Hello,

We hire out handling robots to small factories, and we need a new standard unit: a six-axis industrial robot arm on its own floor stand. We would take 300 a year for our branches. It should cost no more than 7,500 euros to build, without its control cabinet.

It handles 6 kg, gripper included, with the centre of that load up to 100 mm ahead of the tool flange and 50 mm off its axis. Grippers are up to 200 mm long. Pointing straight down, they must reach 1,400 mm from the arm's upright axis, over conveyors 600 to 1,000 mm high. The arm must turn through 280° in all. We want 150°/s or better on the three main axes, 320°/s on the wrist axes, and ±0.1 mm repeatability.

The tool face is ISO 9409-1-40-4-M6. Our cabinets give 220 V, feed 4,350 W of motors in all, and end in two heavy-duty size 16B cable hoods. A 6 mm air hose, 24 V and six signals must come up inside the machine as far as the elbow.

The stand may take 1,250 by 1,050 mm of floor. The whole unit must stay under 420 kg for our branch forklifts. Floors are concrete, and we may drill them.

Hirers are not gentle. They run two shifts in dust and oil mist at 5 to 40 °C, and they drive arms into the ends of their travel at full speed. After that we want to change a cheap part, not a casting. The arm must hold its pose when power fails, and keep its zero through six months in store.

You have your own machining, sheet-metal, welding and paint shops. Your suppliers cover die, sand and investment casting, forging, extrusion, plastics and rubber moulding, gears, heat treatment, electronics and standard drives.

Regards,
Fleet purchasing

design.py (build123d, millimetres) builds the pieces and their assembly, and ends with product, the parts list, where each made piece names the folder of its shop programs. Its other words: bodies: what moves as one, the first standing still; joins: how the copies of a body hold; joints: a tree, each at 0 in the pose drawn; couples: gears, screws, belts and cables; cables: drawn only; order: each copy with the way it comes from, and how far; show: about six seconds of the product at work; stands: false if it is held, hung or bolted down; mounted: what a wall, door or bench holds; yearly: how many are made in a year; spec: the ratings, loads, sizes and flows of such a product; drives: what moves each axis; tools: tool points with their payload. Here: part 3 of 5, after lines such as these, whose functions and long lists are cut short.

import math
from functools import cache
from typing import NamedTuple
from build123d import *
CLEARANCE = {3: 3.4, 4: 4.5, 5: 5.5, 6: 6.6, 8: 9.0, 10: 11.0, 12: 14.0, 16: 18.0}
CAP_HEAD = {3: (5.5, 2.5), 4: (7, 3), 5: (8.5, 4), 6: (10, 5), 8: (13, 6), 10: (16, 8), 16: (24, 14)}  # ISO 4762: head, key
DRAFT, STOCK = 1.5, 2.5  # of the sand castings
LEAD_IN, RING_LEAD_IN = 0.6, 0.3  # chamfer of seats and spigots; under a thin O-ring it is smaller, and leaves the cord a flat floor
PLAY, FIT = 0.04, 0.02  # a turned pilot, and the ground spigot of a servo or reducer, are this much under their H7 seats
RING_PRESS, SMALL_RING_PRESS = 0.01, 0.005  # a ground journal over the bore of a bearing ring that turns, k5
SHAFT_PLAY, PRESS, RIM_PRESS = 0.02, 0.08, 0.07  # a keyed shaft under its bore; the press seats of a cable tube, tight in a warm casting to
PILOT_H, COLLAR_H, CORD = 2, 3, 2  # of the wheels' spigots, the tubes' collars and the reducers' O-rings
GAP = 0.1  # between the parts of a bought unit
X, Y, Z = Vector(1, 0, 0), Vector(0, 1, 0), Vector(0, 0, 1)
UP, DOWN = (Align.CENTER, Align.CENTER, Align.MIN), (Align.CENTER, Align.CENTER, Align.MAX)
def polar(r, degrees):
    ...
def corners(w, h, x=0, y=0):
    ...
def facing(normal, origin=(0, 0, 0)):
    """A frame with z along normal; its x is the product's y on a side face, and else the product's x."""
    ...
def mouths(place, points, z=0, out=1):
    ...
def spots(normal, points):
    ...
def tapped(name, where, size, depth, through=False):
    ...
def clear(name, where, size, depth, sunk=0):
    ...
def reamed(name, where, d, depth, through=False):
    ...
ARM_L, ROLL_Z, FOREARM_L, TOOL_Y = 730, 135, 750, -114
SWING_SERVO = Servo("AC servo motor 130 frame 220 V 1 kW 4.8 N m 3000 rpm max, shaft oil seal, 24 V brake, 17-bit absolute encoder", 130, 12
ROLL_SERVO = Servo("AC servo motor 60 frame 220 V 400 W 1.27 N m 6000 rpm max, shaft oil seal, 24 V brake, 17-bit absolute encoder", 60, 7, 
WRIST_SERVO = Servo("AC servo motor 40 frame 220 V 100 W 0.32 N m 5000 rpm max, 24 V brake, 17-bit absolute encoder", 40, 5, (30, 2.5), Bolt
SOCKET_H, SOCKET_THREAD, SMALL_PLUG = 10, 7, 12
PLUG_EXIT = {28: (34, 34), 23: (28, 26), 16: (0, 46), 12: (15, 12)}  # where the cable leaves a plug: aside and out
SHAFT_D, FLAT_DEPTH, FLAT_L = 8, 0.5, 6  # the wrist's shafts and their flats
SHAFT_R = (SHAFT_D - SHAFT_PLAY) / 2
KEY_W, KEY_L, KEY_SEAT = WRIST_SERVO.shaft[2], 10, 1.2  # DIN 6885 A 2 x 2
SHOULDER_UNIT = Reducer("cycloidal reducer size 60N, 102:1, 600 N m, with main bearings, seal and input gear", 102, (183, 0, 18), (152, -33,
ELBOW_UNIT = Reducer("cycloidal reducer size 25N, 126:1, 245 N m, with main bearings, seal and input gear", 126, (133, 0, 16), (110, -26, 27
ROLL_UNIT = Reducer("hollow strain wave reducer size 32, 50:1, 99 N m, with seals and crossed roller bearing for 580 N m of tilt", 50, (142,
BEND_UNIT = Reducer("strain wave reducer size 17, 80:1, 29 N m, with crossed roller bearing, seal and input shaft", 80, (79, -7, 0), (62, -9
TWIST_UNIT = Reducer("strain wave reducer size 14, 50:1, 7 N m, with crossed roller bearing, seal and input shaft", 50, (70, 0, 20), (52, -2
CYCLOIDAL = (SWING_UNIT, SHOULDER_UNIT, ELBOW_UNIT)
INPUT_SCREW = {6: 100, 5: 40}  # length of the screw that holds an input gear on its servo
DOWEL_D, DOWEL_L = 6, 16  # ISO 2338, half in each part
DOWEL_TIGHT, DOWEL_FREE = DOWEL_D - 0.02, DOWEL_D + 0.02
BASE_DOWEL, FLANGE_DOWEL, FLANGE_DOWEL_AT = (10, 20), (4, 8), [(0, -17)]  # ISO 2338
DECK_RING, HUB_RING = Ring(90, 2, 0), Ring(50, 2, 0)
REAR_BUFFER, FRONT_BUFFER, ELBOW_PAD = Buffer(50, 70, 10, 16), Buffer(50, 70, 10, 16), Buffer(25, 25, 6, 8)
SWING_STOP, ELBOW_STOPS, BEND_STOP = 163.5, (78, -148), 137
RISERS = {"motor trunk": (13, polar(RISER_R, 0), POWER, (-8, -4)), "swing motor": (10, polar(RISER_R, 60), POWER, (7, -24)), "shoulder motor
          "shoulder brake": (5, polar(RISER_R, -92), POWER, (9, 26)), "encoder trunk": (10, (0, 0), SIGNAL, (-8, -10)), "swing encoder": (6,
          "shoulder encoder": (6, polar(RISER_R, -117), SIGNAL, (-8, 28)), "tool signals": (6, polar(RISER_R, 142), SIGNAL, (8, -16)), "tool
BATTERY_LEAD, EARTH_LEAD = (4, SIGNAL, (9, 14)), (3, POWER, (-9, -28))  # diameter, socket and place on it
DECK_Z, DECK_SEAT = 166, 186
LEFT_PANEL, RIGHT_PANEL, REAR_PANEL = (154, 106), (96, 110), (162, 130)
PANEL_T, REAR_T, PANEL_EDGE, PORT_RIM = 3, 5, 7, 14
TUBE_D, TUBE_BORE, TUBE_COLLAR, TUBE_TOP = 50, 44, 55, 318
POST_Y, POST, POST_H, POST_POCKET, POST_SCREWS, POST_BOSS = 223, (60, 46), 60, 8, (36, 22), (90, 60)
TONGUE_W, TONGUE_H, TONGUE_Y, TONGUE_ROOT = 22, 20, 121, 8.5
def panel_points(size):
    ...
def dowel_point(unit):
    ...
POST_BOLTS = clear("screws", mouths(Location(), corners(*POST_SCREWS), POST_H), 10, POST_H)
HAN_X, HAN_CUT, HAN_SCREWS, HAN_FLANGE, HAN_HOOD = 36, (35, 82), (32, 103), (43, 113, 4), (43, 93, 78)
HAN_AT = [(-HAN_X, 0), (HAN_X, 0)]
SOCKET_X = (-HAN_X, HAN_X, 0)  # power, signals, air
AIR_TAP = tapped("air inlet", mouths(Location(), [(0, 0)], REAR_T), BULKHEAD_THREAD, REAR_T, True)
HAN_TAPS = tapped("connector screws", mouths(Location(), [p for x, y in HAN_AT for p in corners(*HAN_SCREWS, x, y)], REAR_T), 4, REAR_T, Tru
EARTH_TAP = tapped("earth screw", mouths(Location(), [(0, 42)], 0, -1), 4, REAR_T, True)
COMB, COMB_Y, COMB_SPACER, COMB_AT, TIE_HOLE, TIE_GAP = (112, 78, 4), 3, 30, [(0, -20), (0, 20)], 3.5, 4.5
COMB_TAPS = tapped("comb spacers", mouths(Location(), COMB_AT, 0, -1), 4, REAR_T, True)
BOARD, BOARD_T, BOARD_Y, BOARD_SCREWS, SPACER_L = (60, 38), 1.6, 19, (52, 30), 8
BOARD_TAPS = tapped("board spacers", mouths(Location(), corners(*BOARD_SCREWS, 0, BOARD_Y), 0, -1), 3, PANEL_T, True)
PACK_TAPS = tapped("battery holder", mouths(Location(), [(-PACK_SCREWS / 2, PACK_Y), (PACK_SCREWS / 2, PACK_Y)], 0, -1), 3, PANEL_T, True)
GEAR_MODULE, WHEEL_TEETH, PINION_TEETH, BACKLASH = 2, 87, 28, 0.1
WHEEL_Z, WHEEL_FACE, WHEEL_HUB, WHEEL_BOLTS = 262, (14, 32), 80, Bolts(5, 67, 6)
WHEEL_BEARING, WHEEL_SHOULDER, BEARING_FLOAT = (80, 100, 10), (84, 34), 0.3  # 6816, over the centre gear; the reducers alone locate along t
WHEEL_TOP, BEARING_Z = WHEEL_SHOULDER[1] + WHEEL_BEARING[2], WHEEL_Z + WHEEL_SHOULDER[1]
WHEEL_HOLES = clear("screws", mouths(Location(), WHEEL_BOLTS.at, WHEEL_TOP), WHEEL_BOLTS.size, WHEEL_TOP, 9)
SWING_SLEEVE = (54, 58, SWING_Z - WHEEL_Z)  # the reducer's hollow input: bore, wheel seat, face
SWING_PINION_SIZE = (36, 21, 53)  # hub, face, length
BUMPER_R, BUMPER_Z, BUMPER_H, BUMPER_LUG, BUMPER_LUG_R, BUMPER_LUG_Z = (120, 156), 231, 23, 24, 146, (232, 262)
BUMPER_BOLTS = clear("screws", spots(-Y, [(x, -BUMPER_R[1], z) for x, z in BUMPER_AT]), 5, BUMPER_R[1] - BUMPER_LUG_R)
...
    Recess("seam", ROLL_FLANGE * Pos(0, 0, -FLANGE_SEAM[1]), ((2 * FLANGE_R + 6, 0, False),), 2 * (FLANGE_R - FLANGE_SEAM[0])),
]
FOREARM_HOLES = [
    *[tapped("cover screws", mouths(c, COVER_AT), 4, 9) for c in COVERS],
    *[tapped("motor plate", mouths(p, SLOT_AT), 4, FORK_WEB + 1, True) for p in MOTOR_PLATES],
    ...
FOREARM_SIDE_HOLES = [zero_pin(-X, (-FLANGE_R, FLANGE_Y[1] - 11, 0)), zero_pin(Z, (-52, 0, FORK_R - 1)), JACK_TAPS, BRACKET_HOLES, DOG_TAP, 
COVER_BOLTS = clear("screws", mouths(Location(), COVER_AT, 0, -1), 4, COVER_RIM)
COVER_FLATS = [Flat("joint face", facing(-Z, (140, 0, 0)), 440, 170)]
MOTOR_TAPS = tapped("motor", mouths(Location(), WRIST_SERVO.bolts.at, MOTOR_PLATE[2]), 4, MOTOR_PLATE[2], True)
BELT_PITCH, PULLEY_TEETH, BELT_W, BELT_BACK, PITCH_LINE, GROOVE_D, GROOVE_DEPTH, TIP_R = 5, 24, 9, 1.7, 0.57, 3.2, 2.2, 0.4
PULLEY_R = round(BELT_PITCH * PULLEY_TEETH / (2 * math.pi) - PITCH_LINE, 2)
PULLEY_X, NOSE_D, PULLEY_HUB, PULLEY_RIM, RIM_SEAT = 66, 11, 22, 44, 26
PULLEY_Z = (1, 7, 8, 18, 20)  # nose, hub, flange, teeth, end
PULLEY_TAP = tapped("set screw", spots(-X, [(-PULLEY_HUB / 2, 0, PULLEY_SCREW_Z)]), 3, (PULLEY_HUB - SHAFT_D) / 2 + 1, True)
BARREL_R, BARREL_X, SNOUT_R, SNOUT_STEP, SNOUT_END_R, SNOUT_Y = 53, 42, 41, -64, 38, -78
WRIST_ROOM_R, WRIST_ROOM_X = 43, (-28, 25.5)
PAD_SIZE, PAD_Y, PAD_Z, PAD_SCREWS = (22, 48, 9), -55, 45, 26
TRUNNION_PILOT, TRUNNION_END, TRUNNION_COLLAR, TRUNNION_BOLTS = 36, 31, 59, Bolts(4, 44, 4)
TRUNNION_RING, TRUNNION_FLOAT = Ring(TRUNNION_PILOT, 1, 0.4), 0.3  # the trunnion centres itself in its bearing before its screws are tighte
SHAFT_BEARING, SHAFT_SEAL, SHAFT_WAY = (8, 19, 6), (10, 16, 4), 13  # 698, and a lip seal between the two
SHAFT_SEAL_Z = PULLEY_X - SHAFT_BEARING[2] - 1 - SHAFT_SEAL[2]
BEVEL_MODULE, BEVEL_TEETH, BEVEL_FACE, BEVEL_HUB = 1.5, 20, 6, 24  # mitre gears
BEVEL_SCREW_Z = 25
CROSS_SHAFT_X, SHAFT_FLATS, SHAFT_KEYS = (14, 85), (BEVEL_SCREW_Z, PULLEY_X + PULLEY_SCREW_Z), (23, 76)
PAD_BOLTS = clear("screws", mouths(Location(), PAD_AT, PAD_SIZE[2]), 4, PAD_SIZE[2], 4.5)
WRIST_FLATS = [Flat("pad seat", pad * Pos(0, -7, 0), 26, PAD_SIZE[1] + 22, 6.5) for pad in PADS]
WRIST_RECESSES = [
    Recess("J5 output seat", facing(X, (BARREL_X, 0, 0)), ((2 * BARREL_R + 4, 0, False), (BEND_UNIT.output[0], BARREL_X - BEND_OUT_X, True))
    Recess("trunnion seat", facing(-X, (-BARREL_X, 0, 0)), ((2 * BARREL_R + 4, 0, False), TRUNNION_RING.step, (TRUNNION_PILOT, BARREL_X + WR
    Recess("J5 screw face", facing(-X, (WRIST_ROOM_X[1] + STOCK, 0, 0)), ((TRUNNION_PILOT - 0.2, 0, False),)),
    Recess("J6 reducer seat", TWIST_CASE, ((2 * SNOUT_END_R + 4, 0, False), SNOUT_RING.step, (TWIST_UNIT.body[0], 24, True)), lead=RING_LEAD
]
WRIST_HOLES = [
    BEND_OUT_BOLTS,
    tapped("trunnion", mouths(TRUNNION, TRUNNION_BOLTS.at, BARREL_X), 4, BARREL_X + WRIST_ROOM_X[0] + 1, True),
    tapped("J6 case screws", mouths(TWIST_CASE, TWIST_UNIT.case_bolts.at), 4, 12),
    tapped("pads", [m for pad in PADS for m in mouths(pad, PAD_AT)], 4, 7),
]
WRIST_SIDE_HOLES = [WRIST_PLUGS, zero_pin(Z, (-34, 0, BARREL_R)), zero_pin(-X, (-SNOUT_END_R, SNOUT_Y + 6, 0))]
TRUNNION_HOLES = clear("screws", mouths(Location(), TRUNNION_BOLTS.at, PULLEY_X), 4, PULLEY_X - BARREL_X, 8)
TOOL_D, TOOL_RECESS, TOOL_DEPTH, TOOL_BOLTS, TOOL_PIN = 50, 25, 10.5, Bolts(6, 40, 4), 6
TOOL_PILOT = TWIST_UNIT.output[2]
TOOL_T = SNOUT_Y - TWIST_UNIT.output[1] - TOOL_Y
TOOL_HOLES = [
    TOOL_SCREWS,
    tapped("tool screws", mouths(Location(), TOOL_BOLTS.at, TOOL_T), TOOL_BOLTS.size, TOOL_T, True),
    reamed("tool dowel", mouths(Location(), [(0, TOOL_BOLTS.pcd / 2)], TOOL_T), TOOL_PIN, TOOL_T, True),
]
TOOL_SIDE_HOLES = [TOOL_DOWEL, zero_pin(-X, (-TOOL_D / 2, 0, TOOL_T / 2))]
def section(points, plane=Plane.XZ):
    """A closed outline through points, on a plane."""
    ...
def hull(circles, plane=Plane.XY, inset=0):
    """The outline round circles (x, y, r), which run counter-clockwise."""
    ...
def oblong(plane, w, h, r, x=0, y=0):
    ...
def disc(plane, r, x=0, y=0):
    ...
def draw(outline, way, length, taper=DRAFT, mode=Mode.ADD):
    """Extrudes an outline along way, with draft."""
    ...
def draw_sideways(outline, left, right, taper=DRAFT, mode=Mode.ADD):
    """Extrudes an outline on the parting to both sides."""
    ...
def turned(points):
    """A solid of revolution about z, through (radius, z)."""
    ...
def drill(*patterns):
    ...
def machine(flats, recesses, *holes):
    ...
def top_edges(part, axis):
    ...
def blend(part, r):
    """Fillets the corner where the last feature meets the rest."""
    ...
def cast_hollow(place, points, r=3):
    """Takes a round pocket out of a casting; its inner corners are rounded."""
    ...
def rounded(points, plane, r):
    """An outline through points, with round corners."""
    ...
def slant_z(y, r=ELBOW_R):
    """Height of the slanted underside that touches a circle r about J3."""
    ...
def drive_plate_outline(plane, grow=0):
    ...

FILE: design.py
@cache
def head_casting():
    rear, half = ELBOW_FRONT + STOCK, ELBOW_W / 2 + 0.5
    top, low, chin = ELBOW_TOP - ROLL_Z + 1, slant_z(rear) - ROLL_Z, slant_z(HEAD_FACE) - ROLL_Z
    joint = Plane(facing(-Y, (0, rear, 0)))
    with BuildPart() as head:
        draw(hull([(half - ELBOW_EDGE, top - ELBOW_EDGE, ELBOW_EDGE), (ELBOW_EDGE - half, top - ELBOW_EDGE, ELBOW_EDGE), (5 - half, low - 5, 5), (half - 5, low - 5, 5)], joint), -Y, rear - HEAD_FACE)
        split(bisect_by=Plane((0, HEAD_FACE, chin), z_dir=(0, *polar(1, 90 - SLANT))))
        fillet(head.faces().sort_by(Axis.Y)[0].edges().filter_by_position(Axis.Z, chin + 1, top), 4)
        with BuildSketch(Plane.XY) as outline:
            add(section([(0, rear), (half - 3, rear), (half - 1, rear - 8), (COLLAR_R + 1, HEAD_FACE + 2), (COLLAR_R - 0.1, COLLAR_Y - STOCK), (0, COLLAR_Y - STOCK)], Plane.XY))
            fillet(outline.vertices().filter_by_position(Axis.X, COLLAR_R - 1, COLLAR_R + 2), 2.5)
        revolve(axis=Axis.Y)
        with BuildPart() as knob:
            draw(disc(joint, KNOB_R + 1, 0, KNOB_Z), -Y, rear - KNOB_Y)
            fillet(knob.faces().sort_by(Axis.Y)[0].edges(), 4)
        fillet(head.edges(Select.NEW).filter_by_position(Axis.Y, KNOB_Y - 1, HEAD_FACE + 0.1), 3)
        front, back = ROLL_UNIT.output[0] / 2 - STOCK, ROLL_ROOMS[0] / 2 - STOCK
        cast_hollow(facing(-Y, (0, COLLAR_Y, 0)), [(0, 8), (front, 8), (front - 1, STOCK - ROLL_OUT_Y + COLLAR_Y), (0, STOCK - ROLL_OUT_Y + COLLAR_Y)])
        cast_hollow(PLATE_JOINT, [(0, 8), (back, 8), (back - 1.5, ROLL_FLOOR - ELBOW_FRONT + STOCK), (0, ROLL_FLOOR - ELBOW_FRONT + STOCK)])
    return head.part


def make_roll_head():
    with BuildPart() as head:
        add(head_casting())
        machine(HEAD_FLATS, HEAD_RECESSES, *HEAD_HOLES)
    return head.part


# ================================================================ forearm
def fork_outline(plane, r=FORK_R):
    """Round about the wrist, square behind; the same outline, smaller, is that of the covers and channels."""
    corner = max(BOX_CORNER - FORK_R + r, 9)
    y, z = BOX_END - FORK_R + r - corner, r - corner
    return hull([(0, 0, r), (y, -z, corner), (y, z, corner)], plane)


def fork_gap():
    """The room between the fork's arms, with a rounded crotch and J5's stop."""
    sine, cosine = math.sin(math.radians(180 - BEND_STOP)), math.cos(math.radians(180 - BEND_STOP))
    flank = [(y, (y * sine - PAD_Z - PAD_SIZE[2]) / cosine) for y in (WEDGE_TIP, CROTCH_Y + 5)]
    with BuildPart() as gap:
        with BuildSketch(Plane.YZ):
            Rectangle(2 * (CROTCH_Y + 40), 2 * FORK_R + 40)
            add(oblong(Plane.XY, 200, 2 * FORK_R + 6, 30, CROTCH_Y + 100, 0), mode=Mode.SUBTRACT)
        extrude(amount=FORK_GAP, both=True)
        extrude(rounded([*flank, *[(y, -z) for y, z in reversed(flank)]], Plane.YZ, 3), WEDGE_W / 2, both=True, mode=Mode.SUBTRACT)
    return gap.part


@cache
def forearm_skin():
    with BuildPart() as skin:
        draw_sideways(fork_outline(Plane.YZ), FORK_X + STOCK, FORK_X + STOCK, 1.1)
        with BuildSketch(Plane.XY) as outline:
            add(section([(0, BOX_END - 10), (ROOT_R + 2, BOX_END - 10), (THROAT_R, THROAT_Y), (THROAT_R, FLANGE_Y[0] - 1), (FLANGE_R - FLANGE_BEVEL[0], FLANGE_Y[0]),
                         (FLANGE_R, FLANGE_Y[0] + FLANGE_BEVEL[1]), (FLANGE_R, FLANGE_Y[1] + 2 * STOCK), (0, FLANGE_Y[1] + 2 * STOCK)], Plane.XY))
            fillet(outline.vertices().filter_by_position(Axis.Y, THROAT_Y - 1, THROAT_Y + 1), 150)
            fillet(outline.vertices().filter_by_position(Axis.Y, FLANGE_Y[0] - 4, FLANGE_Y[0] + FLANGE_BEVEL[1] + 1), 3)
        revolve(axis=Axis.Y)
        blend(skin, 8)
        for side in (-1, 1):
            split(bisect_by=Plane((0, FLANGE_Y[1] + STOCK + 1.5, 0), z_dir=(*polar(1, 270 + side * 1.2), 0)))
        for way in (X, -X):
            draw(fork_outline(Plane.YZ.offset(way.X * (FORK_X + STOCK)), FORK_R - CHANNEL_RIM - 1.5), -way, FORK_X - CHANNEL_X, mode=Mode.SUBTRACT)
    return skin.part


@cache
def forearm_room():
    """The motor room and the throat, open to both channels and the belly, and the fork's rough bores"""
    w, end = FOREARM_WALL, TUBE_FLOOR - ROLL_TUBE_SEAT + 0.5
    with BuildPart() as room:
        draw_sideways(oblong(Plane.YZ, BOX_END - CROTCH_Y - CROTCH_WALL - w - 1, 2 * (FORK_R - w - 2), 24, (BOX_END - w - 1 + CROTCH_Y + CROTCH_WALL) / 2, 0), FORK_GAP, FORK_GAP, 1.1)
        revolve(section([(0, BOX_END - 20), (FORK_GAP - 2, BOX_END - 20), (THROAT_R - w - 1, THROAT_Y), (THROAT_R - w - 1, end - 5), (THROAT_R - w - 5, end - 1), (0, end)], Plane.XY), Axis.Y)
        draw_sideways(oblong(Plane.YZ, MOTOR_WINDOW[0] + 2, MOTOR_WINDOW[1] + 2, 9, MOTOR_WINDOW_Y, 0), FORK_X + 25, FORK_X + 25, 1.1)
        extrude(oblong(Plane(BELLY).offset(25), *BELLY_WINDOW, 12), -55)
        draw_sideways(disc(Plane.YZ, BEND_UNIT.body[0] / 2 - STOCK), FORK_X + 25, FORK_X + 25, 1.1)
    return room.part


def make_forearm():
    with BuildPart() as forearm:
        add(forearm_skin())
        add(fork_gap(), mode=Mode.SUBTRACT)
        add(forearm_room(), mode=Mode.SUBTRACT)
        for cover in COVERS:
            extrude(fork_outline(Plane(cover).offset(STOCK), FORK_R - CHANNEL_RIM), CHANNEL_X - FORK_X - STOCK, mode=Mode.SUBTRACT)
        machine(FOREARM_FLATS, FOREARM_RECESSES, *FOREARM_HOLES, *FOREARM_SIDE_HOLES)
    return forearm.part


@cache
def cover_casting():
    height = COVER_X - FORK_X
    with BuildPart() as cover:
        draw(fork_outline(Plane.XY.offset(-STOCK), COVER_R), Z, COVER_RIM + STOCK)
        fillet(top_edges(cover, Axis.Z), 1.5)
        draw(fork_outline(Plane.XY.offset(COVER_RIM), DOME_R), Z, height - COVER_RIM, DOME_DRAFT)
        fillet(cover.edges().filter_by(lambda e: abs(e.center().Z - COVER_RIM) < 0.01 and e.distance_to(Edge.make_line((0, 0, COVER_RIM), (BOX_END - FORK_R, 0, COVER_RIM))) < DOME_R + 1), 2)
        fillet(top_edges(cover, Axis.Z), 4)
        with BuildPart() as nose:
            draw(disc(Plane.XY.offset(COVER_RIM), NOSE_BULGE[1], -NOSE_BULGE[0]), Z, height - COVER_RIM - 1, DOME_DRAFT + 6)
            fillet(top_edges(nose, Axis.Z), 4)
            for at in COVER_AT[-3:]:
                draw(disc(Plane.XY.offset(COVER_RIM), SCALLOP_R, *at), Z, height, -DOME_DRAFT, Mode.SUBTRACT)
        with BuildPart(mode=Mode.SUBTRACT) as room:
            draw(fork_outline(Plane.XY.offset(-STOCK), DOME_R - COVER_WALL + 1), Z, height - COVER_WALL + STOCK, DOME_DRAFT)
            fillet(top_edges(room, Axis.Z), 2)
    return cover.part


def make_side_cover():
    with BuildPart() as cover:
        add(cover_casting())
        machine(COVER_FLATS, [], COVER_BOLTS)
    return cover.part


# ================================================================ wrist
@cache
def wrist_skin():
    with BuildPart() as skin:
        draw_sideways(disc(Plane.YZ, BARREL_R + 1), BARREL_X + STOCK, BARREL_X + STOCK)
        with BuildSketch(Plane.XY) as outline:
            add(section([(0, 0), (SNOUT_R, 0), (SNOUT_R, SNOUT_STEP), (SNOUT_END_R, SNOUT_STEP - 1), (SNOUT_END_R, SNOUT_Y - STOCK), (0, SNOUT_Y - STOCK - 1)], Plane.XY))
            fillet(outline.vertices().filter_by_position(Axis.Y, SNOUT_STEP - 0.1, SNOUT_STEP + 0.1), 2)
        revolve(axis=Axis.Y)
        blend(skin, 3)
        for side in (1, -1):
            draw_sideways(oblong(Plane.YZ, PAD_SIZE[1] - 2, 24, 4, PAD_Y + 1, side * (PAD_Z + STOCK - 12)), PAD_SIZE[0] / 2, PAD_SIZE[0] / 2)
    return skin.part


@cache
def wrist_room():
    """The room of the mitre gears"""
    with BuildPart() as room:
        draw_sideways(disc(Plane.YZ, WRIST_ROOM_R - 2), -WRIST_ROOM_X[0], WRIST_ROOM_X[1])
        fillet(top_edges(room, Axis.X) + room.faces().sort_by(Axis.X)[0].edges(), 3)
        draw(disc(Plane.YZ, TRUNNION_PILOT / 2 - 1), -X, BARREL_X + 25)
        extrude(disc(Plane.XZ, TWIST_UNIT.body[0] / 2 - STOCK), 25 - SNOUT_Y)
    return room.part


def make_wrist_body():
    with BuildPart() as wrist:
        add(wrist_skin())
        add(wrist_room(), mode=Mode.SUBTRACT)
        machine(WRIST_FLATS, WRIST_RECESSES, *WRIST_HOLES, *WRIST_SIDE_HOLES)
    return wrist.part


# ================================================================ panels and plates
def panel(size, cut_outs=None, thick=PANEL_T):
    """A steel or aluminium panel with a screw hole in each corner."""
    with BuildPart() as sheet:
        with BuildSketch():
            RectangleRounded(*size, 5)
            with Locations(*panel_points(size)):
                Circle(CLEARANCE[5] / 2, mode=Mode.SUBTRACT)
            if cut_outs:
                with Locations(*cut_outs):
                    RectangleRounded(HAN_CUT[0] + 0.6, HAN_CUT[1] + 0.6, 2, mode=Mode.SUBTRACT)
        extrude(amount=thick)
    return sheet.part


def make_left_panel():
    with BuildPart() as sheet:
        add(panel(LEFT_PANEL))
    return sheet.part


def make_battery_panel():
    with BuildPart() as sheet:
        add(panel(RIGHT_PANEL))
        drill(BOARD_TAPS, PACK_TAPS)
    return sheet.part


def make_connector_panel():
    with BuildPart() as sheet:
        add(panel(REAR_PANEL, HAN_AT, REAR_T))
        drill(HAN_TAPS, EARTH_TAP, COMB_TAPS, AIR_TAP)
    return sheet.part


def make_cable_comb():
    """Behind the sockets. Each cable is tied to it, so that J1's twist stays off the contacts"""
    with BuildPart() as comb:
        with BuildSketch():
            with Locations((0, COMB_Y)):
                RectangleRounded(*COMB[:2], 5)
            with Locations(*COMB_AT):
                Circle(CLEARANCE[4] / 2, mode=Mode.SUBTRACT)
            for d, *_, socket, (x, y) in (*RISERS.values(), BATTERY_LEAD, EARTH_LEAD):
                with Locations((SOCKET_X[socket] + x, y)):
                    Circle(d / 2 + 0.3, mode=Mode.SUBTRACT)
                    with Locations((0, d / 2 + TIE_GAP)):
                        Circle(TIE_HOLE / 2, mode=Mode.SUBTRACT)
        extrude(amount=COMB[2])
    return comb.part


def make_back_panel():
    with BuildPart() as sheet:
        add(panel(BACK_PANEL))
    return sheet.part


def make_elbow_comb():
    with BuildPart() as comb:
        with BuildSketch():
            with Locations((0, ELBOW_COMB_Y)):
                RectangleRounded(*ELBOW_COMB[:2], 5)
            Circle(CLAMP_BORE / 2, mode=Mode.SUBTRACT)
            with Locations((0, ELBOW_COMB_Y - ELBOW_COMB[1] / 2)):
                Rectangle(CLAMP_SLOT, ELBOW_COMB[1] - 2 * ELBOW_COMB_Y, mode=Mode.SUBTRACT)
                RectangleRounded(CLAMP_NOTCH[0], 2 * CLAMP_NOTCH[1], 4, mode=Mode.SUBTRACT)
            with Locations(*ELBOW_COMB_AT):
                Circle(CLEARANCE[ELBOW_SPACER[0]] / 2, mode=Mode.SUBTRACT)
            with Locations(*JUNCTION_AT), Locations(*JUNCTION_SCREWS):
                Circle(JUNCTION_BOLTS.d / 2, mode=Mode.SUBTRACT)
            for side, name in ((-1, "motor trunk"), (1, "encoder trunk")):
                with Locations((side * TRUNK_X, JUNCTION_AT[0][1])):
                    Circle(RISERS[name][0] / 2 + 0.3, mode=Mode.SUBTRACT)
        extrude(amount=ELBOW_COMB[2])
    return comb.part


def make_window_lid():
    with BuildPart() as lid:
        with BuildSketch():
            RectangleRounded(*LID, 24)
            with Locations(*LID_AT):
                Circle(CLEARANCE[5] / 2, mode=Mode.SUBTRACT)
        extrude(amount=PANEL_T)
    return lid.part


def make_belly_plate():
    with BuildPart() as plate:
        with BuildSketch():
            RectangleRounded(*BELLY_PLATE, 10)
            with Locations(*BELLY_AT):
                Circle(CLEARANCE[4] / 2, mode=Mode.SUBTRACT)
        extrude(amount=PANEL_T)
    return plate.part


def make_motor_plate():
    """Slides on its slots to tension the belt, to 30 N a span"""
    with BuildPart() as plate:
        with BuildSketch():
            RectangleRounded(*MOTOR_PLATE[:2], 4)
            Circle(WRIST_SERVO.spigot[0] / 2 + 0.15, mode=Mode.SUBTRACT)
            with Locations(*SLOT_AT), Locations(((SLOT_TRAVEL[1] - SLOT_TRAVEL[0]) / 2, 0)):
                SlotCenterToCenter(sum(SLOT_TRAVEL), CLEARANCE[4], mode=Mode.SUBTRACT)
        extrude(amount=MOTOR_PLATE[2])
        drill(MOTOR_TAPS)
    return plate.part


def make_bearing_retainer():
    with BuildPart() as ring:
        with BuildSketch():
            Circle(RETAINER[0] / 2)
            Circle(RETAINER[1] / 2, mode=Mode.SUBTRACT)
            with Locations(*RETAINER_BOLTS.at):
                Circle(CLEARANCE[4] / 2, mode=Mode.SUBTRACT)
        extrude(amount=RETAINER[2])
    return ring.part


def pressure_ring(unit):
    outside, bore = HUB_RINGS[unit]
    with BuildPart() as ring:
        with BuildSketch():
            Circle(outside / 2)
            Circle(bore / 2, mode=Mode.SUBTRACT)
            with Locations(*unit.out_bolts.at):
                Circle(CLEARANCE[unit.out_bolts.size] / 2, mode=Mode.SUBTRACT)
        extrude(amount=PRESSURE_T)
    return ring.part


def make_shoulder_ring():
    with BuildPart() as ring:
        add(pressure_ring(SHOULDER_UNIT))
    return ring.part


def make_elbow_ring():
    with BuildPart() as ring:
        add(pressure_ring(ELBOW_UNIT))
    return ring.part


def make_drive_plate():
    """Carries the J4 servo and closes the gears' grease room"""
    with BuildPart() as plate:
        draw(drive_plate_outline(Plane.XY), Z, DRIVE_PLATE[4], 0)
        machine([], PLATE_RECESSES, *PLATE_HOLES)
    return plate.part


def make_battery_board():
    with BuildPart() as board:
        with BuildSketch():
            Rectangle(*BOARD)
            with Locations(*corners(*BOARD_SCREWS)):
                Circle(1.6, mode=Mode.SUBTRACT)
        extrude(amount=BOARD_T)
    return board.part


# ================================================================ stops and fittings
def post_outline():
    (w, length), half, tip = POST, TONGUE_W / 2, TONGUE_Y - POST_Y
    side = [(half, tip), (half, -length / 2), (w / 2, -length / 2), (w / 2, length / 2)]
    with BuildSketch() as outline:
        add(section([*side, *[(-x, y) for x, y in reversed(side)]], Plane.XY))
        fillet(outline.vertices().filter_by(lambda v: abs(v.X) < half + 1 and v.Y > tip + 1), TONGUE_ROOT)
        fillet(outline.vertices().filter_by(lambda v: abs(v.X) > w / 2 - 1 or v.Y < tip + 1), 1)
    return outline.sketch

def post_relief():
    """The room under the tongue."""
    return oblong(Plane.XY.offset(POST_H - TONGUE_H), POST[0] + 30, POST_Y - TONGUE_Y, 10.5, 0, (TONGUE_Y - POST_Y - POST[1]) / 2)


def make_stop_post():
    with BuildPart() as post:
        draw(post_outline(), Z, POST_H, 0)
        draw(post_relief(), -Z, POST_H, 0, Mode.SUBTRACT)
        drill(POST_BOLTS)
    return post.part


def make_roll_stop():
    (w, length, thick), (tongue, tip, room, root) = ROLL_STOP, ROLL_TONGUE
    side = [(tongue / 2, tip), (tongue / 2, length / 2), (w / 2, length / 2), (w / 2, -length / 2)]
    with BuildSketch() as outline:
        add(section([*side, *[(-x, y) for x, y in reversed(side)]], Plane.XY))
        fillet(outline.vertices().filter_by(lambda v: abs(v.X) < tongue / 2 + 1 and v.Y < tip - 1), root)
    with BuildPart() as stop:
        draw(outline.sketch, Z, thick, 0)
        with Locations((0, length / 2, 0)):
            Box(w + 2, tip, 2 * room, align=(Align.CENTER, Align.MIN, Align.CENTER), mode=Mode.SUBTRACT)
        drill(ROLL_STOP_BOLTS)
    return stop.part


def make_swing_bumper():
    lean, slot = math.radians(180 - SWING_STOP), BUMPER_LUG / 2 + 0.2
    flank = [((r * math.sin(lean) - TONGUE_W / 2) / math.cos(lean), -r) for r in reversed(BUMPER_R)]
    half = [*flank, (slot, -BUMPER_R[0]), (slot, -BUMPER_LUG_R)]
    with BuildPart() as bumper:
        extrude(rounded([*half, *[(-x, y) for x, y in reversed(half)]], Plane.XY, 3.4), BUMPER_H, dir=Z)
        drill(BUMPER_BOLTS)
    return bumper.part


def buffer_outline():
    with BuildSketch() as outline:
        with BuildLine():
            inner, outer = (CenterArc((0, 0), r, BUFFER_ANGLES[0], BUFFER_ANGLES[1] - BUFFER_ANGLES[0]) for r in BUFFER_R)
            Line(inner @ 0, outer @ 0)
            Line(inner @ 1, outer @ 1)
        make_face()
        fillet(outline.vertices(), 1)
    return outline.sketch


def make_elbow_buffer():
    with BuildPart() as buffer:
        draw(buffer_outline(), Z, BUFFER_T, 0)
        drill(BUFFER_BOLTS, ELBOW_PAD.tap(*PAD_SEATS))
    return buffer.part


def make_wrist_pad():
    with BuildPart() as pad:
        draw(oblong(Plane.XY, *PAD_SIZE[:2], 7), Z, PAD_SIZE[2], 0)
        drill(PAD_BOLTS)
    return pad.part


# ================================================================ turned pieces
def tube_profile(d, bore, collar, seat, length, nose=0):
    """A cable tube: pressed into its seat up to a collar, with a track for the lip seal at its far end. A thinner nose may lead the seat."""
    r, press, c = d / 2, d / 2 + PRESS / 2, LEAD_IN
    lead = [(press - c, -nose)] if nose else []
    return [(press - c, 0), (press, c), (press, seat), (collar / 2, seat), (collar / 2, seat + COLLAR_H), (r, seat + COLLAR_H),
            (r, length - 2 * c), (r - c, length), (bore / 2 + c, length), (bore / 2, length - c), (bore / 2, c - nose), (bore / 2 + c, -nose), *lead]


SWING_TUBE = tube_profile(TUBE_D, TUBE_BORE, TUBE_COLLAR, DECK_SEAT - DECK_RING.depth - DECK_Z, TUBE_TOP - DECK_Z)
WRIST_TUBE = tube_profile(*ROLL_TUBE, ROLL_TUBE_SEAT, ROLL_TUBE_L - ROLL_TUBE_NOSE, ROLL_TUBE_NOSE)


def make_swing_tube():
    with BuildPart() as tube:
        revolve(section(SWING_TUBE), Axis.Z)
    return tube.part


def make_roll_tube():
    with BuildPart() as tube:
        revolve(section(WRIST_TUBE), Axis.Z)
    return tube.part


def teeth_outline(module, teeth, z):
    """Involute spur teeth, 20 degrees, with a tooth on +x."""
    pitch = module * teeth / 2
    base, tip, root = pitch * math.cos(math.radians(20)), pitch + module, pitch - 1.25 * module

    def half(r):
        roll = math.acos(base / max(r, base))
        return math.degrees((math.pi * module - BACKLASH) / (4 * pitch) + math.tan(math.radians(20)) - math.radians(20) - math.tan(roll) + roll)

    start = max(root, base)
    radii = [start + (tip - start) * k / 4 for k in range(5)]
    with BuildSketch(Plane.XY.offset(z)) as outline:
        with BuildLine():
            for k in range(teeth):
                a, step = k * 360 / teeth, 360 / teeth
                for side in (-1, 1):
                    Spline(*[polar(r, a + side * half(r)) for r in radii])
                    if root < base:
                        Line(polar(root, a + side * half(root)), polar(base, a + side * half(base)))
                ThreePointArc(polar(tip, a - half(tip)), polar(tip, a), polar(tip, a + half(tip)))
                ThreePointArc(polar(root, a + half(root)), polar(root, a + step / 2), polar(root, a + step - half(root)))
        make_face()
    return outline.sketch


def cut_teeth(module, teeth, z0, z1):
    with BuildSketch(Plane.XY.offset(z0)) as gaps:
        Circle(module * (teeth / 2 + 3))
        add(teeth_outline(module, teeth, 0), mode=Mode.SUBTRACT)
    extrude(gaps.sketch, z1 - z0, mode=Mode.SUBTRACT)


def tip_r(module, teeth):
    return module * (teeth / 2 + 1)


def keyway_depth(servo):
    """DIN 6885, from the axis."""
    return servo.shaft[0] / 2 + {8: 3.3, 6: 2.8, 5: 2.3, 2: 1.0}[servo.shaft[2]]


def cut_keyway(servo, z0, z1):
    with Locations((0, 0, z0)):
        Box(keyway_depth(servo), servo.shaft[2], z1 - z0, align=(Align.MIN, Align.CENTER, Align.MIN), mode=Mode.SUBTRACT)


def pinion_profile(servo, tip, hub, face, length):
    """Teeth from z = 0 to face; the hub's end bears on the servo's shoulder."""
    r, c = servo.shaft[0] / 2, LEAD_IN
    return [(r + c, 0), (tip + 0.05, 0), (tip + 0.05, face), (hub / 2, face), (hub / 2, length - c), (hub / 2 - c, length), (r + c, length), (r, length - c), (r, c)]


def wheel_profile(bore, spigot, hub, tip, z0, z1, top):
    """A wheel on a hub that is screwed to a reducer's input sleeve; its spigot centres it there. Top is its far side, from the rim inward."""
    c = LEAD_IN
    return [(bore / 2, -PILOT_H), (spigot / 2 - PLAY / 2 - c, -PILOT_H), (spigot / 2 - PLAY / 2, c - PILOT_H), (spigot / 2 - PLAY / 2, 0), (hub / 2, 0), (hub / 2, z0),
            (tip + 0.05, z0), (tip + 0.05, z1), *top, (bore / 2, top[-1][1])]


JOURNAL_R = (WHEEL_BEARING[0] + RING_PRESS) / 2
WHEEL_JOURNAL = [(WHEEL_SHOULDER[0] / 2, WHEEL_FACE[1]), (WHEEL_SHOULDER[0] / 2, WHEEL_SHOULDER[1]), (JOURNAL_R, WHEEL_SHOULDER[1]), (JOURNAL_R, WHEEL_TOP - LEAD_IN), (JOURNAL_R - LEAD_IN, WHEEL_TOP)]
WHEEL_RECESS = [(ROLL_WHEEL_RECESS[0] / 2, ROLL_WHEEL_FACE[1] - depth) for depth in (0, ROLL_WHEEL_RECESS[1])]
SWING_PINION = pinion_profile(SWING_SERVO, tip_r(GEAR_MODULE, PINION_TEETH), *SWING_PINION_SIZE)
ROLL_PINION = pinion_profile(ROLL_SERVO, tip_r(ROLL_MODULE, ROLL_PINION_TEETH), *ROLL_PINION_SIZE)
SWING_WHEEL = wheel_profile(*SWING_SLEEVE[:2], WHEEL_HUB, tip_r(GEAR_MODULE, WHEEL_TEETH), *WHEEL_FACE, WHEEL_JOURNAL)
ROLL_WHEEL = wheel_profile(*ROLL_SLEEVE[:2], ROLL_WHEEL_HUB, tip_r(ROLL_MODULE, ROLL_WHEEL_TEETH), *ROLL_WHEEL_FACE, WHEEL_RECESS)


def make_swing_pinion():
    with BuildPart() as pinion:
        revolve(section(SWING_PINION), Axis.Z)
        cut_teeth(GEAR_MODULE, PINION_TEETH, 0, SWING_PINION_SIZE[1])
        cut_keyway(SWING_SERVO, 0, SWING_PINION_SIZE[2])
    return pinion.part


def make_roll_pinion():
    with BuildPart() as pinion:
        revolve(section(ROLL_PINION), Axis.Z)
        cut_teeth(ROLL_MODULE, ROLL_PINION_TEETH, 0, ROLL_PINION_SIZE[1])
        cut_keyway(ROLL_SERVO, 0, ROLL_PINION_SIZE[2])
    return pinion.part


def make_swing_wheel():
    with BuildPart() as wheel:
        revolve(section(SWING_WHEEL), Axis.Z)
        cut_teeth(GEAR_MODULE, WHEEL_TEETH, *WHEEL_FACE)
        drill(WHEEL_HOLES)
    return wheel.part


def make_roll_wheel():
    with BuildPart() as wheel:
        revolve(section(ROLL_WHEEL), Axis.Z)
        cut_teeth(ROLL_MODULE, ROLL_WHEEL_TEETH, *ROLL_WHEEL_FACE)
        drill(ROLL_WHEEL_HOLES)
    return wheel.part


PULLEY = [(SHAFT_D / 2, 0), (NOSE_D / 2, 0), (NOSE_D / 2, PULLEY_Z[0]), (PULLEY_HUB / 2, PULLEY_Z[0]), (PULLEY_HUB / 2, PULLEY_Z[1]), (PULLEY_RIM / 2, PULLEY_Z[1]), (PULLEY_RIM / 2, PULLEY_Z[2]),
          (PULLEY_R, PULLEY_Z[2]), (PULLEY_R, PULLEY_Z[3]), (RIM_SEAT / 2 + RIM_PRESS / 2, PULLEY_Z[3]), (RIM_SEAT / 2 + RIM_PRESS / 2, PULLEY_Z[4] - 0.3), (RIM_SEAT / 2 - 0.3, PULLEY_Z[4]), (SHAFT_D / 2, PULLEY_Z[4])]
GROOVE_R = PULLEY_R - GROOVE_DEPTH + GROOVE_D / 2
TIP_CENTRE = Vector(math.sqrt((PULLEY_R - TIP_R) ** 2 - (GROOVE_D / 2 + TIP_R) ** 2), GROOVE_D / 2 + TIP_R)
TIP_END = TIP_CENTRE.normalized() * PULLEY_R


def make_pulley():
    with BuildPart() as pulley:
        revolve(section(PULLEY), Axis.Z)
        with BuildSketch(mode=Mode.PRIVATE) as groove:
            with BuildLine():
                RadiusArc((GROOVE_R - GROOVE_D / 2, 0), (GROOVE_R, GROOVE_D / 2), GROOVE_D / 2)
                Line((GROOVE_R, GROOVE_D / 2), (TIP_CENTRE.X, GROOVE_D / 2))
                RadiusArc((TIP_CENTRE.X, GROOVE_D / 2), TIP_END, -TIP_R)
                Polyline(TIP_END, (PULLEY_RIM / 2, TIP_END.Y), (PULLEY_RIM / 2, 0))
                mirror(about=Plane.XZ)
            make_face()
        with BuildSketch(Plane.XY.offset(PULLEY_Z[2])):
            with PolarLocations(0, PULLEY_TEETH):
                add(groove.sketch)
        extrude(amount=PULLEY_Z[4], dir=Z, mode=Mode.SUBTRACT)
        cut_keyway(WRIST_SERVO, 0, PULLEY_Z[4])
        drill(PULLEY_TAP)
    return pulley.part


PULLEY_FLANGE = [(RIM_SEAT / 2 + 0.3, 0), (PULLEY_RIM / 2, 0), (PULLEY_RIM / 2, PULLEY_Z[4] - PULLEY_Z[3]), (RIM_SEAT / 2, PULLEY_Z[4] - PULLEY_Z[3]), (RIM_SEAT / 2, 0.3)]


def make_pulley_flange():
    with BuildPart() as flange:
        revolve(section(PULLEY_FLANGE), Axis.Z)
    return flange.part


def trunnion_profile():
    pilot_r, journal, seat, c = (TRUNNION_PILOT - TRUNNION_FLOAT) / 2, (WRIST_BEARING[0] + 0.02) / 2, SHAFT_BEARING[1] / 2, LEAD_IN
    shoulder, seal, way, w = CHANNEL_X - BEARING_FLOAT - WRIST_BEARING[2], SHAFT_SEAL[1] / 2, SHAFT_WAY / 2, SHAFT_BEARING[2]
    return [(seat + c, TRUNNION_END), (pilot_r - c, TRUNNION_END), (pilot_r, TRUNNION_END + c), (pilot_r, BARREL_X), (TRUNNION_COLLAR / 2, BARREL_X), (TRUNNION_COLLAR / 2, shoulder), (journal, shoulder),
            (journal, PULLEY_X - c), (journal - c, PULLEY_X), (seat + c, PULLEY_X), (seat, PULLEY_X - c), (seat, PULLEY_X - w), (seal + c / 2, PULLEY_X - w), (seal, PULLEY_X - w - c / 2), (seal, SHAFT_SEAL_Z),
            (way, SHAFT_SEAL_Z), (way, TRUNNION_END + w), (seat, TRUNNION_END + w), (seat, TRUNNION_END + c)]


def make_trunnion():
    """Carries the wrist's left side in the fork, and the cross shaft inside it."""
    with BuildPart() as trunnion:
        revolve(section(trunnion_profile()), Axis.Z)
        drill(TRUNNION_HOLES)
    return trunnion.part


def shaft_end(end, seat, inward):
    """From an end of the cross shaft: a keyed length, a bearing's journal from seat on, and the shoulder of the seal's track."""
    journal, track, shoulder = (SHAFT_D + SMALL_RING_PRESS) / 2, SHAFT_SEAL[0] / 2, seat + inward * SHAFT_BEARING[2]
    return [(SHAFT_R - LEAD_IN, end), (SHAFT_R, end + inward * LEAD_IN), (SHAFT_R, seat), (journal, seat + inward * 0.3), (journal, shoulder), (track - 0.3, shoulder), (track, shoulder + inward * 0.8)]


SHAFT_ENDS = shaft_end(CROSS_SHAFT_X[0], TRUNNION_END, 1), shaft_end(CROSS_SHAFT_X[1], PULLEY_X, -1)
CROSS_SHAFT = [(0, CROSS_SHAFT_X[0]), *SHAFT_ENDS[0], *reversed(SHAFT_ENDS[1]), (0, CROSS_SHAFT_X[1])]


def cut_flat(z, length):
    """The flat, opposite the key, on which a set screw keeps a hub in its place."""
    with Locations((FLAT_DEPTH - SHAFT_D / 2, 0, z)):
        Box(2, SHAFT_D, length, align=(Align.MAX, Align.CENTER, Align.CENTER), mode=Mode.SUBTRACT)


def key_outline(x, z, length, width):
    """A round-ended key along z, on a plane that faces +x."""
    with BuildSketch(Plane.YZ.offset(x)) as outline:
        with Locations((0, z)):
            SlotOverall(length, width, rotation=90)
    return outline.sketch


def make_cross_shaft():
    with BuildPart() as shaft:
        revolve(section(CROSS_SHAFT), Axis.Z)
        for flat, key in zip(SHAFT_FLATS, SHAFT_KEYS):
            cut_flat(flat, FLAT_L)
            extrude(key_outline(SHAFT_D / 2 - KEY_SEAT, key, KEY_L, KEY_W), KEY_W, mode=Mode.SUBTRACT)
    return shaft.part


TOOL_FLANGE = [(0, -PILOT_H), (TOOL_PILOT / 2 - PLAY / 2 - 0.3, -PILOT_H), (TOOL_PILOT / 2 - PLAY / 2, 0.3 - PILOT_H), (TOOL_PILOT / 2 - PLAY / 2, 0), (TOOL_D / 2 - LEAD_IN, 0), (TOOL_D / 2, LEAD_IN),
               (TOOL_D / 2, TOOL_T - LEAD_IN), (TOOL_D / 2 - LEAD_IN, TOOL_T), (TOOL_RECESS / 2 + LEAD_IN, TOOL_T), (TOOL_RECESS / 2, TOOL_T - LEAD_IN), (TOOL_RECESS / 2, TOOL_T - TOOL_DEPTH), (0, TOOL_T - TOOL_DEPTH)]


def make_tool_flange():
    with BuildPart() as flange:
        revolve(section(TOOL_FLANGE), Axis.Z)
        drill(*TOOL_HOLES, *TOOL_SIDE_HOLES)
    return flange.part


# ================================================================ bought: servos
def socket_places(servo):
    """Where each plug's coupling nut ends, with z out of the motor."""
    body = sum(servo.lengths[:2])
    return [Plane(((servo.frame if z < body else servo.cap) / 2 + SOCKET_H - SOCKET_THREAD, 0, -z), x_dir=-Z, z_dir=X).location for _, z in servo.sockets]


def add_sockets(servo, z0, z1):
    for (d, z), place in zip(servo.sockets, socket_places(servo)):
        if z0 < z < z1:
            with Locations(place):
                Cylinder(d / 2, SOCKET_THREAD, align=UP)
                Box(d + 3, d + 3, SOCKET_H, align=DOWN)


def servo_outline(servo, z):
    """The square frame, scalloped at its corners for the screws."""
    head = CAP_HEAD[servo.bolts.size][0]
    with BuildSketch(Plane.XY.offset(z)) as outline:
        Rectangle(servo.frame, servo.frame)
        Circle(0.61 * servo.frame, mode=Mode.INTERSECT)
        with PolarLocations(servo.bolts.pcd / 2 + 10, 4, 45):
            SlotCenterToCenter(20, 1.25 * head, mode=Mode.SUBTRACT)
    return outline.sketch


def servo_tap(servo):
    d, length, _, size = servo.shaft
    return tapped("shaft end", [Pos(0, 0, length)], size, 3 * size)


@cache
def make_stator(servo):
    length, journal = servo.lengths[0], servo.shaft[0] / 2 + 3
    with BuildPart() as stator:
        draw(oblong(Plane.XY, servo.frame, servo.frame, servo.frame / 11), -Z, servo.flange, 0)
        extrude(servo_outline(servo, -length), length - servo.flange)
        if servo.frame > 100:
            with Locations((0, 0, -(length + servo.flange) / 2)), PolarLocations(servo.frame / 2, 4), Locations(*[(0, y) for y in (-24, 0, 24)]):
                Box(4, 11, length - servo.flange - 24, mode=Mode.SUBTRACT)  # cooling flutes
        Cylinder((servo.spigot[0] - FIT) / 2, servo.spigot[1], align=UP)
        chamfer(top_edges(stator, Axis.Z), LEAD_IN / 2)
        add_sockets(servo, 0, length)
        add(turned([(0, 10), (journal + GAP, 10), (journal + GAP, -servo.flange), (servo.frame * 0.27, -servo.flange), (servo.frame * 0.27, 8 - length), (journal + GAP, 8 - length), (journal + GAP, -length), (0, -length)]), mode=Mode.SUBTRACT)
        drill(clear("screws", mouths(Location(), servo.bolts.at), servo.bolts.size, servo.flange - 1))
    return stator.part


@cache
def make_rotor(servo):
    (d, reach, key, size), (stator, brake, encoder) = servo.shaft, servo.lengths
    r, journal, magnets, shoulder = (d - SHAFT_PLAY) / 2, d / 2 + 3, servo.frame * 0.27 - 0.5, servo.spigot[1] + 1
    with BuildPart() as rotor:
        revolve(section([(0, reach), (r - LEAD_IN, reach), (r, reach - LEAD_IN), (r, shoulder), (journal, shoulder), (journal, -servo.flange - GAP), (magnets, -servo.flange - GAP), (magnets, 8 + GAP - stator),
                         (journal, 8 + GAP - stator), (journal, -stator - brake), (4, -stator - brake), (4, -stator - brake - encoder / 2), (0, -stator - brake - encoder / 2)]), Axis.Z)
        extrude(key_outline(0, (reach + shoulder) / 2, reach - shoulder - 4, key - SHAFT_PLAY), keyway_depth(servo) - 0.3)
        if size:
            drill(servo_tap(servo))
        else:
            cut_flat(reach - 7, 14)
    return rotor.part


@cache
def make_brake(servo):
    """Spring-applied, released by 24 V."""
    start, length = servo.lengths[:2]
    with BuildPart() as brake:
        extrude(servo_outline(servo, -start - length), length)
        add(Pos(0, 0, -start) * turned([(0, 0), (0.7 * servo.frame, 0), (0.7 * servo.frame, 0.22 * servo.frame - length), (0.48 * servo.frame, -length), (0, -length)]), mode=Mode.INTERSECT)
        if servo.frame > 100:
            with Locations((0, 0, -start - length / 2 - 8)), PolarLocations(servo.frame / 2, 4), Locations(*[(0, y) for y in (-34, -24, 24, 34)]):
                Box(4, 5, length, mode=Mode.SUBTRACT)  # flutes between the end shield's ribs
        add_sockets(servo, start, start + length)
        with Locations((0, 0, -start)):
            Cylinder(servo.shaft[0] / 2 + 3 + GAP, length, align=DOWN, mode=Mode.SUBTRACT)
    return brake.part


@cache
def make_encoder(servo):
    start, length = sum(servo.lengths[:2]), servo.lengths[2]
    with BuildPart() as encoder:
        with Locations((0, 0, -start)):
            Cylinder(servo.cap / 2, length, align=DOWN)
            fillet(encoder.faces().sort_by(Axis.Z)[0].edges(), servo.cap / 16)
            Cylinder(4 + GAP, length / 2 + 1, align=DOWN, mode=Mode.SUBTRACT)
        if servo.frame > 100:
            with Locations((0, 0, -start)), PolarLocations(servo.cap / 2 + 3, 4, 45):  # the cap's ears and their screws
                Cylinder(6.5, 6, align=DOWN)
                Cylinder(3.5, 10, align=DOWN)
        add_sockets(servo, start, start + length)
    return encoder.part


@cache
def make_plug(d):
    """A keyed circular plug on its socket's thread. The 16 is straight; the others lead their cable off along +x."""
    r, high = d / 2 + 1.5, PLUG_EXIT[d][1]
    with BuildPart() as plug:
        Cylinder(r, SOCKET_THREAD + 2, align=UP)
        if d == 16:
            revolve(section([(0, 0), (r - 1, 0), (r - 1, 24), (r, 24), (r, high - 8), (5, high), (0, high)]), Axis.Z)
        else:
            Cylinder(r - 1, high + r - 2, align=UP)
            fillet(top_edges(plug, Axis.Z), r / 2)
            extrude(disc(Plane.YZ, r - 3, 0, high), PLUG_EXIT[d][0])
        Cylinder(d / 2, SOCKET_THREAD, align=UP, mode=Mode.SUBTRACT)
    return plug.part


# ================================================================ bought: reducers
def bearing_band(unit):
    """Radius, start and end of the main bearing between case and output."""
    middle = (unit.body[1] + unit.body[2]) / 2
    return unit.output[0] / 2 + 0.8, middle - 4, middle + 4


def ring_groove(unit):
    """The O-ring's groove in the case's spigot: its root radius and its middle."""
    return unit.body[0] / 2 - 0.75 * CORD, -7


def case_bolts(unit):
    low, high = unit.flange[1:]
    return clear("screws", mouths(Location(), unit.case_bolts.at, high) if high else mouths(Location(), unit.case_bolts.at, low, -1), unit.case_bolts.size, high - low - 1, unit.sunk)


def output_taps(unit):
    return tapped("output", mouths(Location(), unit.out_bolts.at, unit.output[1]), unit.out_bolts.size, 2 * unit.out_bolts.size + 1)


@cache
def make_case(unit):
    (flange, low, high), (body, start, end), (band, z0, z1) = unit.flange, unit.body, bearing_band(unit)
    r, rim, bore, c = (body - FIT) / 2, (flange - FIT) / 2, unit.output[0] / 2 + GAP, LEAD_IN
    rear = [(r - c, start), (r, start + c), (r, low), (rim, low)] if start < low else [(rim - c, low), (rim, low + c)]
    front = [(rim, high), (r, high), (r, end - c), (r - c, end)] if end > high else [(rim, high - c), (rim - c, high)]
    wall = [(bore, start + unit.cover), (unit.output[2] / 2, start + unit.cover), (unit.output[2] / 2, start)] if unit.cover else [(bore, start)]
    with BuildPart() as case:
        revolve(section([*wall, *rear, *front, (bore, end), (bore, z1 + GAP), (band + GAP, z1 + GAP), (band + GAP, z0 - GAP), (bore, z0 - GAP)]), Axis.Z)
        if unit in CYCLOIDAL:
            root, z = ring_groove(unit)
            revolve(section([(root, z - 0.7 * CORD), (r + 1, z - 0.7 * CORD), (r + 1, z + 0.7 * CORD), (root, z + 0.7 * CORD)]), Axis.Z, mode=Mode.SUBTRACT)
        drill(case_bolts(unit))
    return case.part


@cache
def make_output(unit):
    (d, face, bore), (band, z0, z1), start = unit.output, bearing_band(unit), unit.body[1] + unit.cover + 1
    r, inner = (d - FIT) / 2, bore / 2
    with BuildPart() as output:
        revolve(section([(inner, start), (r, start), (r, z0), (band, z0), (band, z1), (r, z1), (r, face - LEAD_IN), (r - LEAD_IN, face), (inner, face),
                         (inner, z1), (inner + 1, z1), (inner + 1, z0), (inner, z0)]), Axis.Z)
        if unit.pilot:
            spigot, top = (unit.pilot[0] - FIT) / 2, face + unit.pilot[1]
            revolve(section([(inner, face), (spigot, face), (spigot, top - LEAD_IN), (spigot - LEAD_IN, top), (inner, top)]), Axis.Z)
        drill(output_taps(unit))
        if unit in CYCLOIDAL:
            drill(reamed("dowel", mouths(Location(), dowel_point(unit), face), DOWEL_FREE, DOWEL_L / 2))
        if unit is TWIST_UNIT:
            drill(reamed("dowel", mouths(Location(), FLANGE_DOWEL_AT, face), FLANGE_DOWEL[0] + FIT, FLANGE_DOWEL[1] / 2))
    return output.part


def input_journal(unit, start, end):
    """The outside of an input, where it runs in the output."""
    (_, z0, z1), r = bearing_band(unit), unit.output[2] / 2 - GAP
    return [(r, start), (r, z0 + GAP), (r + 1, z0 + GAP), (r + 1, z1 - GAP), (r, z1 - GAP), (r, end)]


def sleeve_taps(sleeve, bolts):
    return tapped("wheel", mouths(Location(), bolts.at, sleeve[2], 1 if sleeve[2] > 0 else -1), bolts.size, 2 * bolts.size + 1)


@cache
def make_input_sleeve(unit, sleeve, bolts):
    """The hollow input of a J1 or J4 reducer."""
    bore, seat, face = sleeve
    start, end = (face, unit.output[1] - 8) if face < 0 else (unit.body[1] + 4, face)
    with BuildPart() as hollow:
        revolve(section([(bore / 2, start), *input_journal(unit, start, end), (bore / 2, end)]), Axis.Z)
        with Locations((0, 0, face)):
            Cylinder(seat / 2, 2 * PILOT_H + 1, mode=Mode.SUBTRACT)
        drill(sleeve_taps(sleeve, bolts))
    return hollow.part


@cache
def make_input_gear(unit, servo, flange_z):
    """The input gear of a J2 or J3 reducer, keyed on the servo whose flange is at flange_z."""
    d, reach, _, size = servo.shaft
    start, neck, end = flange_z + servo.spigot[1] + 1, unit.body[1] - 1, flange_z + reach + INPUT_SCREW[size] - 2 * size
    with BuildPart() as gear:
        revolve(section([(d / 2 + LEAD_IN, start), (d / 2 + 8, start), (d / 2 + 8, neck), *input_journal(unit, neck, unit.output[1] - 10), (CAP_HEAD[size][0] / 2 + 1, unit.output[1] - 10), (CAP_HEAD[size][0] / 2 + 1, end),
                         (CLEARANCE[size] / 2, end), (CLEARANCE[size] / 2, flange_z + reach + 1), (d / 2, flange_z + reach + 1), (d / 2, start + LEAD_IN)]), Axis.Z)
        cut_keyway(servo, start, flange_z + reach)
    return gear.part


@cache
def make_input_shaft(unit, tip, shoulder, flat):
    """The wave generator of a J5 or J6 reducer, with its keyed 8 mm shaft."""
    end = unit.output[1] - 4
    with BuildPart() as shaft:
        revolve(section([(0, tip), (SHAFT_R - LEAD_IN, tip), (SHAFT_R, tip + LEAD_IN), (SHAFT_R, shoulder), *input_journal(unit, shoulder, end), (0, end)]), Axis.Z)
        extrude(key_outline(0, (tip + shoulder) / 2, KEY_L, KEY_W - SHAFT_PLAY), keyway_depth(WRIST_SERVO) - 0.3)
        cut_flat(flat, FLAT_L)
    return shaft.part


# ================================================================ bought: gears, belts, bearings, seals and fittings
MITRE_TAP = tapped("set screw", spots(-X, [(-BEVEL_HUB / 2, 0, BEVEL_SCREW_Z)]), 4, (BEVEL_HUB - SHAFT_D) / 2 + 1, True)


@cache
def make_mitre_gear():
    """The cones' apex is the origin; a tooth lies on +x."""
    m, s = BEVEL_MODULE, math.sqrt(0.5)
    cone_l = m * BEVEL_TEETH / 2 / s
    toe = 1 - BEVEL_FACE / cone_l

    def on_cone(height, k=1.0):
        return k * (cone_l + height) * s, k * (cone_l - height) * s

    def gap(k):
        flank = [(h, (math.pi * m + 0.25) / 4 + h * math.tan(math.radians(20)) + 0.09 * h * h) for h in (-1.25 * m, -0.5 * m, 0, 0.5 * m, 1.1 * m)]
        return Wire.make_polygon([(on_cone(h, k)[0], side * w * k, on_cone(h, k)[1]) for side in (1, -1) for h, w in flank[::side]])

    with BuildPart() as gear:
        revolve(section([(SHAFT_D / 2, on_cone(-2 * m, toe)[1]), on_cone(-2 * m, toe), on_cone(m, toe), on_cone(m), on_cone(-2.4 * m), (BEVEL_HUB / 2, on_cone(-2.4 * m)[1]),
                         (BEVEL_HUB / 2, TRUNNION_END - 1), (NOSE_D / 2, TRUNNION_END - 1), (NOSE_D / 2, TRUNNION_END), (SHAFT_D / 2, TRUNNION_END)]), Axis.Z)
        with PolarLocations(0, BEVEL_TEETH, 180 / BEVEL_TEETH):
            add(Solid.make_loft([gap(toe - 0.05), gap(1.05)], True), mode=Mode.SUBTRACT)
        cut_keyway(WRIST_SERVO, 0, TRUNNION_END)
        drill(MITRE_TAP)
    return gear.part


def make_belt(span):
    """Round two like pulleys, at x = 0 and x = span; the teeth that lie in the grooves are left off"""
    with BuildPart() as belt:
        with BuildSketch():
            with Locations((span / 2, 0)):
                SlotCenterToCenter(span, 2 * (PULLEY_R + BELT_BACK))
                SlotCenterToCenter(span, 2 * PULLEY_R, mode=Mode.SUBTRACT)
                with GridLocations(BELT_PITCH, 2 * PULLEY_R - 0.8, span // BELT_PITCH - 5, 2):
                    Circle(1.5)
        extrude(amount=BELT_W)
    return belt.part


@cache
def make_bearing_ring(size, outer):
    bore, outside, width = size
    gap, back = (GAP, outside / 2) if outer else (0, bore / 2)
    land, z0, z1 = bore / 2 + (outside - bore) * 0.16 + gap, 0.3 * width - gap, 0.7 * width + gap
    with BuildPart() as ring:
        revolve(section([(back, 0), (land + 5 * gap, 0), (land, z0), (land + 1.5, z0), (land + 1.5, z1), (land, z1), (land + 5 * gap, width), (back, width)]), Axis.Z)
    return ring.part


@cache
def make_lip_seal(size):
    shaft, outside, width = size
    r, rim, t = shaft / 2 + 0.02, outside / 2, min(1, (outside - shaft) / 10)
    with BuildPart() as seal:
        revolve(section([(r + t, 0), (rim, 0), (rim, width), (rim - 1.5 * t, width), (rim - 1.5 * t, 1.5 * t), (r + 2 * t, 1.5 * t), (r + 2 * t, width - t), (r + t, width - t), (r, width - 2.5 * t), (r + t, 1.5 * t)]), Axis.Z)
    return seal.part


def make_o_ring(unit):
    with BuildPart() as ring:
        Torus(ring_groove(unit)[0] + CORD / 2, CORD / 2)
    return ring.part


@cache
def make_face_ring(ring):
    with BuildPart() as cord:
        Torus((ring.bore + ring.cord) / 2, ring.cord / 2)
    return cord.part


@cache
def make_sealing_cap():
    with BuildPart() as cap:
        Cylinder(CAP_D / 2, CAP_T, align=DOWN)
        with Locations((0, 0, -2)):
            Cylinder(CAP_D / 2 - 2, CAP_T, align=DOWN, mode=Mode.SUBTRACT)
    return cap.part


@cache
def make_saddle():
    """Holds the conduit, which runs along y; the rib that lies in its corrugation is left off"""
    r, t = CONDUIT_BORE / 2, SADDLE_T
    with BuildPart() as saddle:
        with BuildSketch(Plane.XZ):
            Rectangle(LID_SCREWS + 10, SADDLE_H, align=(Align.CENTER, Align.MIN))
            with Locations((0, r)):
                Circle(r + t)
                Circle(r, mode=Mode.SUBTRACT)
            with Locations((0, r)):
                Rectangle(2 * r, 2 * r, align=(Align.CENTER, Align.MAX), mode=Mode.SUBTRACT)
            split(bisect_by=Plane.XZ, keep=Keep.BOTTOM)
        extrude(amount=8, both=True)
        drill(clear("screws", mouths(Location(), LID_AT, SADDLE_H), 5, SADDLE_H))
    return saddle.part
